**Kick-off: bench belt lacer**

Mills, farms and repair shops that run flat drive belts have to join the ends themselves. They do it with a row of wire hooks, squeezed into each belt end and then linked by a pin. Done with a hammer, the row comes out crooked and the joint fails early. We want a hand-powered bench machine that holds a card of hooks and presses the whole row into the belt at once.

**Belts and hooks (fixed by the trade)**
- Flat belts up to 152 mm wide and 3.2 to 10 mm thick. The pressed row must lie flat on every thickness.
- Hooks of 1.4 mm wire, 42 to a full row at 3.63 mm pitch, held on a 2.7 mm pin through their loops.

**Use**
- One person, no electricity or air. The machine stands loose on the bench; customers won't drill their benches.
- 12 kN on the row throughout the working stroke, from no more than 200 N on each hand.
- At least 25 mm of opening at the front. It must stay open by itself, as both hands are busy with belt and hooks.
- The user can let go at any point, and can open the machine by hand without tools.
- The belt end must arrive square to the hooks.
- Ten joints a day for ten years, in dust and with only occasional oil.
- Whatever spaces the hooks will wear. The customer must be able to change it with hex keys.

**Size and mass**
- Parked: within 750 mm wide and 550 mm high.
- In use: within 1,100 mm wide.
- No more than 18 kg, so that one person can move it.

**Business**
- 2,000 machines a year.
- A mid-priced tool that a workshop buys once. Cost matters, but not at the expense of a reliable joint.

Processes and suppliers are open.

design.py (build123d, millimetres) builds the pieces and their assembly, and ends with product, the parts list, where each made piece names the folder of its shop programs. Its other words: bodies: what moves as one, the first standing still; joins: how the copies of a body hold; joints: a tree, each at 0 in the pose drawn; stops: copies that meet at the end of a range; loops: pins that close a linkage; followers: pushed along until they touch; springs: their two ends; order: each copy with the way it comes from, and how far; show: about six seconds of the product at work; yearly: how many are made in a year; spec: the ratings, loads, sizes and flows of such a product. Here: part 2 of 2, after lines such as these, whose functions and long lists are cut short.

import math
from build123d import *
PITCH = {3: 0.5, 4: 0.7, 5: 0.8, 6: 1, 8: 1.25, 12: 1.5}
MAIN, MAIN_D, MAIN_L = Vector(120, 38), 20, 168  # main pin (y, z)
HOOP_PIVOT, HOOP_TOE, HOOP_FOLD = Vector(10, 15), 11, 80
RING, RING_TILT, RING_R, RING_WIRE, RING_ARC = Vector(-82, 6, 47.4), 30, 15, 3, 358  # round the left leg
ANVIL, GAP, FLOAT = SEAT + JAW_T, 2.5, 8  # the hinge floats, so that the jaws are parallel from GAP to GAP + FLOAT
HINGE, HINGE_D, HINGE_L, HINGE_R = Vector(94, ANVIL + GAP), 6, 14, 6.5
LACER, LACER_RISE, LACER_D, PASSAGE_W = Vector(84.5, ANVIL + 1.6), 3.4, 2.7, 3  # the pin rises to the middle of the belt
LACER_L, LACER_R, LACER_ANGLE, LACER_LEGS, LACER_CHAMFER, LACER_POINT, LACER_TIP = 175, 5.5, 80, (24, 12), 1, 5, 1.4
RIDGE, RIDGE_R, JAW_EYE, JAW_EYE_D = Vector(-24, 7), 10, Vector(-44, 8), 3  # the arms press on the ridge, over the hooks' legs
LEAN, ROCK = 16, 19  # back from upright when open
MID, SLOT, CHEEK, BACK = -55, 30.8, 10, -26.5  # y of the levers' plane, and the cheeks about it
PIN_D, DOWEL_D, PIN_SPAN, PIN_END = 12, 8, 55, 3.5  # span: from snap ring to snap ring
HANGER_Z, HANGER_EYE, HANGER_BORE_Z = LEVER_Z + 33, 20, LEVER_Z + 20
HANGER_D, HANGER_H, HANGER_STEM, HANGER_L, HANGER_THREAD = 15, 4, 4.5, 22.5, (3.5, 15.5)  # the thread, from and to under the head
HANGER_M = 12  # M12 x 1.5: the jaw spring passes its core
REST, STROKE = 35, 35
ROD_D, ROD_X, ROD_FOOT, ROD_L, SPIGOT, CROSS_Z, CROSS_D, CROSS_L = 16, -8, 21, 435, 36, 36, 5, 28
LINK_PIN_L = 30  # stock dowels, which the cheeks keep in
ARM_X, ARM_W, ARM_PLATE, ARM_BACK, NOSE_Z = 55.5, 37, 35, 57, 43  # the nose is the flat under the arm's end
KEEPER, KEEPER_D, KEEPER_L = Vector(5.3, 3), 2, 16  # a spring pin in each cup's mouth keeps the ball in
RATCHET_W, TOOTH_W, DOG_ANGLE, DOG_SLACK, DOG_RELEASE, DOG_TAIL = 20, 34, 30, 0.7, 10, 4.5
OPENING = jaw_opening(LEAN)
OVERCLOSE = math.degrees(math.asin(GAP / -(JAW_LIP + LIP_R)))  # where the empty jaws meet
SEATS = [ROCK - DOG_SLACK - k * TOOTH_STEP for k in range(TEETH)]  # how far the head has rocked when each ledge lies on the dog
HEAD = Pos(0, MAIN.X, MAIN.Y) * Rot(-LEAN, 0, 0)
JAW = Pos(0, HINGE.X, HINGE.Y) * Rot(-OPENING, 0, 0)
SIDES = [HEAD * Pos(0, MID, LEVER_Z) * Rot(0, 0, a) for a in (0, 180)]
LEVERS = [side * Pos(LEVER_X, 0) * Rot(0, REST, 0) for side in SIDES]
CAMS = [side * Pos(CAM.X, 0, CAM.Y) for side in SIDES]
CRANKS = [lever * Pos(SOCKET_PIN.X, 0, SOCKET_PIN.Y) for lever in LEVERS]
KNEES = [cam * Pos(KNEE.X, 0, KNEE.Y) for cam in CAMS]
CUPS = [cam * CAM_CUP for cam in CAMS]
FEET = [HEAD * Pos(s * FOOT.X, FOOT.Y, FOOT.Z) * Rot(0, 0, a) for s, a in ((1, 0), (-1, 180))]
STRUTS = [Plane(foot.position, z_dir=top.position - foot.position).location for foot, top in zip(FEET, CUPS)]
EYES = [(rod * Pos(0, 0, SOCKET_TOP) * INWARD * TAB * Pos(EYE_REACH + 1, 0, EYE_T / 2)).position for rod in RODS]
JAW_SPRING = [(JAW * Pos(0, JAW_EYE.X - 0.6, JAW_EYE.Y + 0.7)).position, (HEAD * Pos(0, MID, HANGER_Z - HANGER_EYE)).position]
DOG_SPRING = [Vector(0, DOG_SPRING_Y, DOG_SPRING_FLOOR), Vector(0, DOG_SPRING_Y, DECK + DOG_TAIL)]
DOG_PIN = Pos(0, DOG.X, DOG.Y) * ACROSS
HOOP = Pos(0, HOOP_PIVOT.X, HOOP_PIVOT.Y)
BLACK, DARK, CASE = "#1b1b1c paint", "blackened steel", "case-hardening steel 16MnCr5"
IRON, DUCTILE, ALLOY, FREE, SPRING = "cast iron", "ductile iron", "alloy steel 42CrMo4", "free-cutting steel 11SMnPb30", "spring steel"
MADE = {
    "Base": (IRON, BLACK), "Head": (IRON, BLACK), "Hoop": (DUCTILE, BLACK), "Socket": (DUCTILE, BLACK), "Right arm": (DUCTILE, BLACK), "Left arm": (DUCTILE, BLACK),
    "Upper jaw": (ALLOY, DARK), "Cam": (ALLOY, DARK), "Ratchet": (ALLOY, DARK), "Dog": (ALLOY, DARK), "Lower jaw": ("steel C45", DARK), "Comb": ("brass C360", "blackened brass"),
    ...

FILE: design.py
BOUGHT = {  # the wave washers are drawn flat
    "Wave washer": "DIN137 M6", "Clip screw": "ISO7380 M4x6", "Jaw screw": "ISO4762 M6x12", "Comb screw": "ISO4762 M5x20", "Set screw": "ISO4026 M5x16",
    "Eye screw": "ISO7380 M3x6", "Grip screw": "ISO7380 M8x30", "Guide screw": "ISO7380 M6x12",
}

pieces = {name: {"folder": name.lower().replace(" ", "_"), "material": material, "finish": finish} for name, (material, finish) in MADE.items()}
pieces |= {name: {"bought": size, "finish": DARK} for name, size in BOUGHT.items()}
pieces |= {name: {"bought": f"hardened dowel pin {d} m6 x {length}, steel, ISO 8734", "material": "hardened steel, 60 HRC", "finish": DARK, "grams": grams}
           for name, d, length, grams in (("Hinge pin", HINGE_D, HINGE_L, 3.1), ("Stop pin", DOWEL_D, 50, 19.7), ("Link pin", DOWEL_D, LINK_PIN_L, 11.8))}
pieces |= {name: {"bought": f"slotted spring pin ISO 8752 {d} x {length}, heavy duty, {shear} kN", "material": SPRING, "finish": DARK, "grams": grams}
           for name, d, length, shear, grams in (("Cross pin", CROSS_D, CROSS_L, 17.54, 2.57), ("Keeper pin", KEEPER_D, KEEPER_L, 2.82, 0.24))}
pieces |= {
    "Hoop screw": {"bought": "shoulder screw 6 x 10, M5, ISO 7379, 12.9", "material": "alloy steel 12.9", "finish": DARK, "grams": 5.9,
                   "threads": [{"male": True, "d": 5, "pitch": 0.8, "from": [0, 0, -2.4], "to": [0, 0, -9.5]}]},
    "Snap ring": {"bought": "round wire snap ring DIN 7993 A12, on a shaft 12, wire 1", "material": SPRING, "finish": DARK, "grams": 0.21, "flexible": True},
    "Rivet": {"bought": "grooved pin 2.5 x 6, round head, steel, ISO 8746", "material": "mild steel", "finish": DARK, "grams": 0.335},
    "Cap washer": {"bought": "large or penny washer ISO7093 M8, 24 x 2", "material": "mild steel", "finish": DARK, "grams": 6.23},
}
pieces["Leaf clip"]["flexible"] = True
pieces["Hanger"]["threads"] = [{"male": True, "d": HANGER_M, "pitch": PITCH[HANGER_M], "from": [0, 0, -HANGER_THREAD[0]], "to": [0, 0, -HANGER_THREAD[1]]}]
pieces["Head"]["threads"] = [{"male": False, "d": HANGER_M, "pitch": PITCH[HANGER_M], "from": [0, MID, HANGER_Z], "to": [0, MID, HANGER_BORE_Z]}]


def copies(name, *numbers):
    return [f"{name}-{n}" for n in numbers]


def way(place, *direction):
    return (place * Pos(direction)).position - place.position


def put(names, direction, travel):
    return {"put": [names] if isinstance(names, str) else names, "from": direction, "travel": travel}


CLINCH, HAND = 12000, 200  # newtons between the jaws, and on each grip
X, UP, DOWN, RIGHT, LEFT = (1, 0, 0), (0, 0, 1), (0, 0, -1), (1, 0, 0), (-1, 0, 0)
FORE, AFT, ALOFT = way(HEAD, 0, -1, 0), way(HEAD, 0, 1, 0), way(HEAD, 0, 0, 1)
MAIN_AT = (0, MAIN.X, MAIN.Y)
bodies = {  # the grooved pins float in their bores, and the springs that ride with the head stretch
    "frame": ["Base-1"], "hoop": ["Hoop-1"], "ring": ["Ring-1"], "lacer pin": ["Lacer pin-1"], "upper jaw": ["Upper jaw-1", *copies("Hinge pin", 1, 2)], "dog": ["Dog-1"],
    "head": ["Head-1", "Return spring-1", "Jaw spring-1", "Nameplate-1", "Hanger-1", "Ratchet-1", *copies("Rivet", 1, 2), *copies("Stop pin", 1, 2), *copies("Grooved pin", *range(1, 6)), *copies("Snap ring", *range(1, 11))],
}
joints = [
    {"name": "rock", "type": "hinge", "on": "frame", "moves": "head", "at": MAIN_AT, "axis": X, "range": [0, ROCK], "holds_by": ["Dog-1", "Ratchet-1"]},  # it rests open past centre; once pulled forward, its weight feeds it
    {"name": "dog", "type": "hinge", "on": "frame", "moves": "dog", "at": DOG_PIN.position, "axis": X, "range": [-DOG_RELEASE, 0]},  # from its tail on the rear wall to the root of a tooth
    {"name": "jaw", "type": "turn-slide", "on": "frame", "moves": "upper jaw", "at": JAW.position, "axis": UP, "about": X, "range": {"slide": [0, FLOAT], "turn": [0, OPENING + OVERCLOSE]}},
    {"name": "hoop", "type": "hinge", "on": "frame", "moves": "hoop", "at": HOOP.position, "axis": X, "range": [0, HOOP_FOLD], "holds_by": ["Wave washer-1", "Hoop-1"]},
    {"name": "ring", "type": "slide", "on": "hoop", "moves": "ring", "at": RING, "axis": UP, "range": [0, 15], "slack": True, "holds_by": "hand"},  # it hangs loose and swings too
    {"name": "lacer pin", "type": "slide", "on": "frame", "moves": "lacer pin", "at": (0, LACER.X, LACER.Y), "axis": X, "range": [0, LACER_L], "comes_out": True},  # it turns too, and rises in the hooks' loops
]
joins = [[pin, "Upper jaw-1", "press"] for pin in copies("Hinge pin", 1, 2)]
stops = [{"joint": "rock", "at": 0, "between": ["Ratchet-1", "Base-1"]}, {"joint": "rock", "at": ROCK, "between": ["Head-1", "Base-1"]},
         {"joint": "hoop", "at": 0, "between": ["Hoop-1", "Base-1"]}, {"joint": "hoop", "at": HOOP_FOLD, "between": ["Hoop-1", "Base-1"]},
         {"joint": "ring", "at": 0, "between": ["Ring-1", "Base-1"]}, *[{"joint": "jaw.slide", "at": at, "between": ["Hinge pin-1", "Guide plate-1"]} for at in (0, FLOAT)]]
loops, linkages, levers = [], [], []
for k, side in enumerate(("right", "left")):
    n, lever, cam, strut, arm = k + 1, f"{side} lever", f"{side} cam", f"{side} strut", f"{side} arm"
    axis, along, outward = way(SIDES[k], 0, 1, 0), way(LEVERS[k], 0, 0, 1), way(SIDES[k], 1, 0, 0)
    socket, arm_copy, links = f"Socket-{n}", f"{side.title()} arm-1", copies("Link", 2 * n - 1, 2 * n)
    fittings = [f"{name}-{n}" for name in ("Cross pin", "Spring eye", "Eye screw", "Ferrule", "Grip", "Cap washer", "Grip screw")]
    bodies |= {lever: [socket, f"Link pin-{n}", f"Rod-{n}", *fittings], cam: [f"Cam-{n}", f"Link pin-{n + 2}", f"Keeper pin-{n + 2}"], strut: [f"Strut-{n}"], arm: [arm_copy, f"Keeper pin-{n}"]}
    joints += [
        {"name": lever, "type": "hinge", "on": "head", "moves": lever, "at": LEVERS[k].position, "axis": axis, "range": [0, STROKE], "holds_by": "hand"},
        {"name": cam, "type": "hinge", "on": "head", "moves": cam, "at": CAMS[k].position, "axis": axis},  # no range of its own: its links turn it by SWING only
        {"name": arm, "type": "hinge", "on": "head", "moves": arm, "at": ((1 - 2 * k) * ARM_X, MAIN.X, MAIN.Y), "axis": X},  # its strut turns it by arm_swing(SWING) only
        {"name": strut, "type": "ball", "on": cam, "moves": strut, "at": CUPS[k].position, "axis": way(STRUTS[k], 0, 0, 1)},
    ]
    for link in links:
        bodies[link.lower()] = [link]
        joints.append({"name": link.lower(), "type": "hinge", "on": lever, "moves": link.lower(), "at": CRANKS[k].position, "axis": axis})  # it swings 39 degrees, as its loop allows
        loops.append({"between": [link.lower(), cam], "at": KNEES[k].position, "axis": axis})
    loops.append({"between": [strut, arm], "type": "ball", "at": FEET[k].position, "axis": way(STRUTS[k], 0, 0, 1)})
    stops += [{"joint": lever, "at": 0, "between": [socket, f"Stop pin-{n}"]}, {"joint": lever, "at": STROKE, "between": [f"Cam-{n}", "Head-1"]}]
    joins += [[f"{a}-{i}", b, "press"] for a, i, b in (("Link pin", n, socket), ("Link pin", n + 2, f"Cam-{n}"), ("Cross pin", n, socket), ("Cross pin", n, f"Rod-{n}"),
                                                     ("Stop pin", n, "Head-1"), ("Rivet", n, "Head-1"), ("Keeper pin", n, arm_copy), ("Keeper pin", n + 2, f"Cam-{n}"))]
    linkages += [
        {"group": cam, "steps": [{"put": [socket, f"Cam-{n}"]}, put(copies("Link pin", n, n + 2), FORE, 35), put(links[0], -axis, 10), put(links[1], axis, 10),
                                 put(f"Strut-{n}", way(CUPS[k], 0, 0, 1), 12), put(arm_copy, -ALOFT, 12), put(copies("Keeper pin", n, n + 2), FORE, 20)]},
        put(f"@{cam}", outward, 90), put(copies("Grooved pin", 2 * n - 1, 2 * n), FORE, 70), put(f"Stop pin-{n}", FORE, 60),
        put(copies("Snap ring", 4 * n - 3, 4 * n - 1), FORE, 8), put(copies("Snap ring", 4 * n - 2, 4 * n), AFT, 8),
    ]
    levers += [put(f"Spring eye-{n}", along, 25), put(f"Eye screw-{n}", along, 12), put(f"Rod-{n}", along, 45), put(f"Cross pin-{n}", FORE, 40),
               put(f"Ferrule-{n}", along, 100), put(f"Grip-{n}", along, 100), put(f"Cap washer-{n}", along, 10), put(f"Grip screw-{n}", along, 40)]

product = {
    "name": "Twin-lever belt lacer", "yearly": 2000, "pieces": pieces, "bodies": bodies, "joins": joins, "joints": joints, "stops": stops, "loops": loops,
    "spec": {"work": [{"drive": f"{side} lever", "by": "arm", "out": "jaw.turn", "travel": 7, "newtons": CLINCH / 2 * -RIDGE.X} for side in ("right", "left")],
             "loads": [{"joint": f"{side} lever", "newtons": HAND} for side in ("right", "left")]},
    "followers": [{"joint": "jaw.turn", "between": ["Upper jaw-1", "Right arm-1", "Left arm-1"], "toward": -1}, {"joint": "dog", "between": ["Dog-1", "Ratchet-1"], "toward": 1}],
    "springs": [{"copy": "Return spring-1", "from": ["left lever", EYES[1]], "to": ["right lever", EYES[0]]},
                {"copy": "Jaw spring-1", "from": ["upper jaw", JAW_SPRING[0]], "to": ["head", JAW_SPRING[1]]},
                {"copy": "Dog spring-1", "from": ["frame", DOG_SPRING[0]], "to": ["dog", DOG_SPRING[1]]}],
    "order": [
        {"put": ["Base-1"]},
        {"group": "magazine", "steps": [{"put": ["Lower jaw-1"]}, put("Comb-1", UP, 20), put(copies("Comb screw", 1, 2), DOWN, 35),
                                        put("Guide plate-1", RIGHT, 10), put(copies("Guide screw", 1, 2), RIGHT, 20), put("Guide plate-2", LEFT, 10), put(copies("Guide screw", 3, 4), LEFT, 20),
                                        put("Upper jaw-1", UP, 30), put("Hinge pin-1", RIGHT, 25), put("Hinge pin-2", LEFT, 25)]},
        put("@magazine", UP, 50), put(copies("Jaw screw", 1, 2), DOWN, 50), put("Leaf clip-1", UP, 20), put("Clip screw-1", UP, 15),
        put("Ring-1", UP, 30), put("Hoop-1", UP, 70),
        put("Wave washer-1", RIGHT, 15), put("Wave washer-2", LEFT, 15), put("Hoop screw-1", RIGHT, 30), put("Hoop screw-2", LEFT, 30),
        {"group": "head", "steps": [{"put": ["Head-1"]}, *linkages, put("Ratchet-1", AFT, 50), put("Grooved pin-5", RIGHT, 70), put("Snap ring-9", RIGHT, 8), put("Snap ring-10", LEFT, 8),
                                    put("Nameplate-1", FORE, 10), put(copies("Rivet", 1, 2), FORE, 12)]},
        put("@head", UP, 110), put("Main pin-1", RIGHT, 180), put("Set screw-1", UP, 20),
        put("Jaw spring-1", ALOFT, 90), put("Hanger-1", ALOFT, 35),  # the spring hangs on the hanger as this is screwed in, and is then hooked to the jaw
        put("Dog spring-1", UP, 30), {"put": ["Dog-1"], "path": [(0, 4, 2), (0, 15, 45)]}, put("Dog pin-1", RIGHT, 90), put("Snap ring-11", RIGHT, 8), put("Snap ring-12", LEFT, 8),
        *levers, put("Return spring-1", UP, 30),  # stretched to hook it on
        put("Lacer pin-1", RIGHT, LACER_L + 5),
    ],
    "show": [step for seat in (SEATS[1], SEATS[0]) for step in (
        {"move": {"rock": seat + DOG_SLACK}, "seconds": 0.8}, {"move": {"rock": seat}, "seconds": 0.2},  # the dog drops in, and the tooth settles on it
        {"move": {"right lever": STROKE, "left lever": STROKE}, "seconds": 1.1}, {"move": {"right lever": 0, "left lever": 0}, "seconds": 0.9})],
}
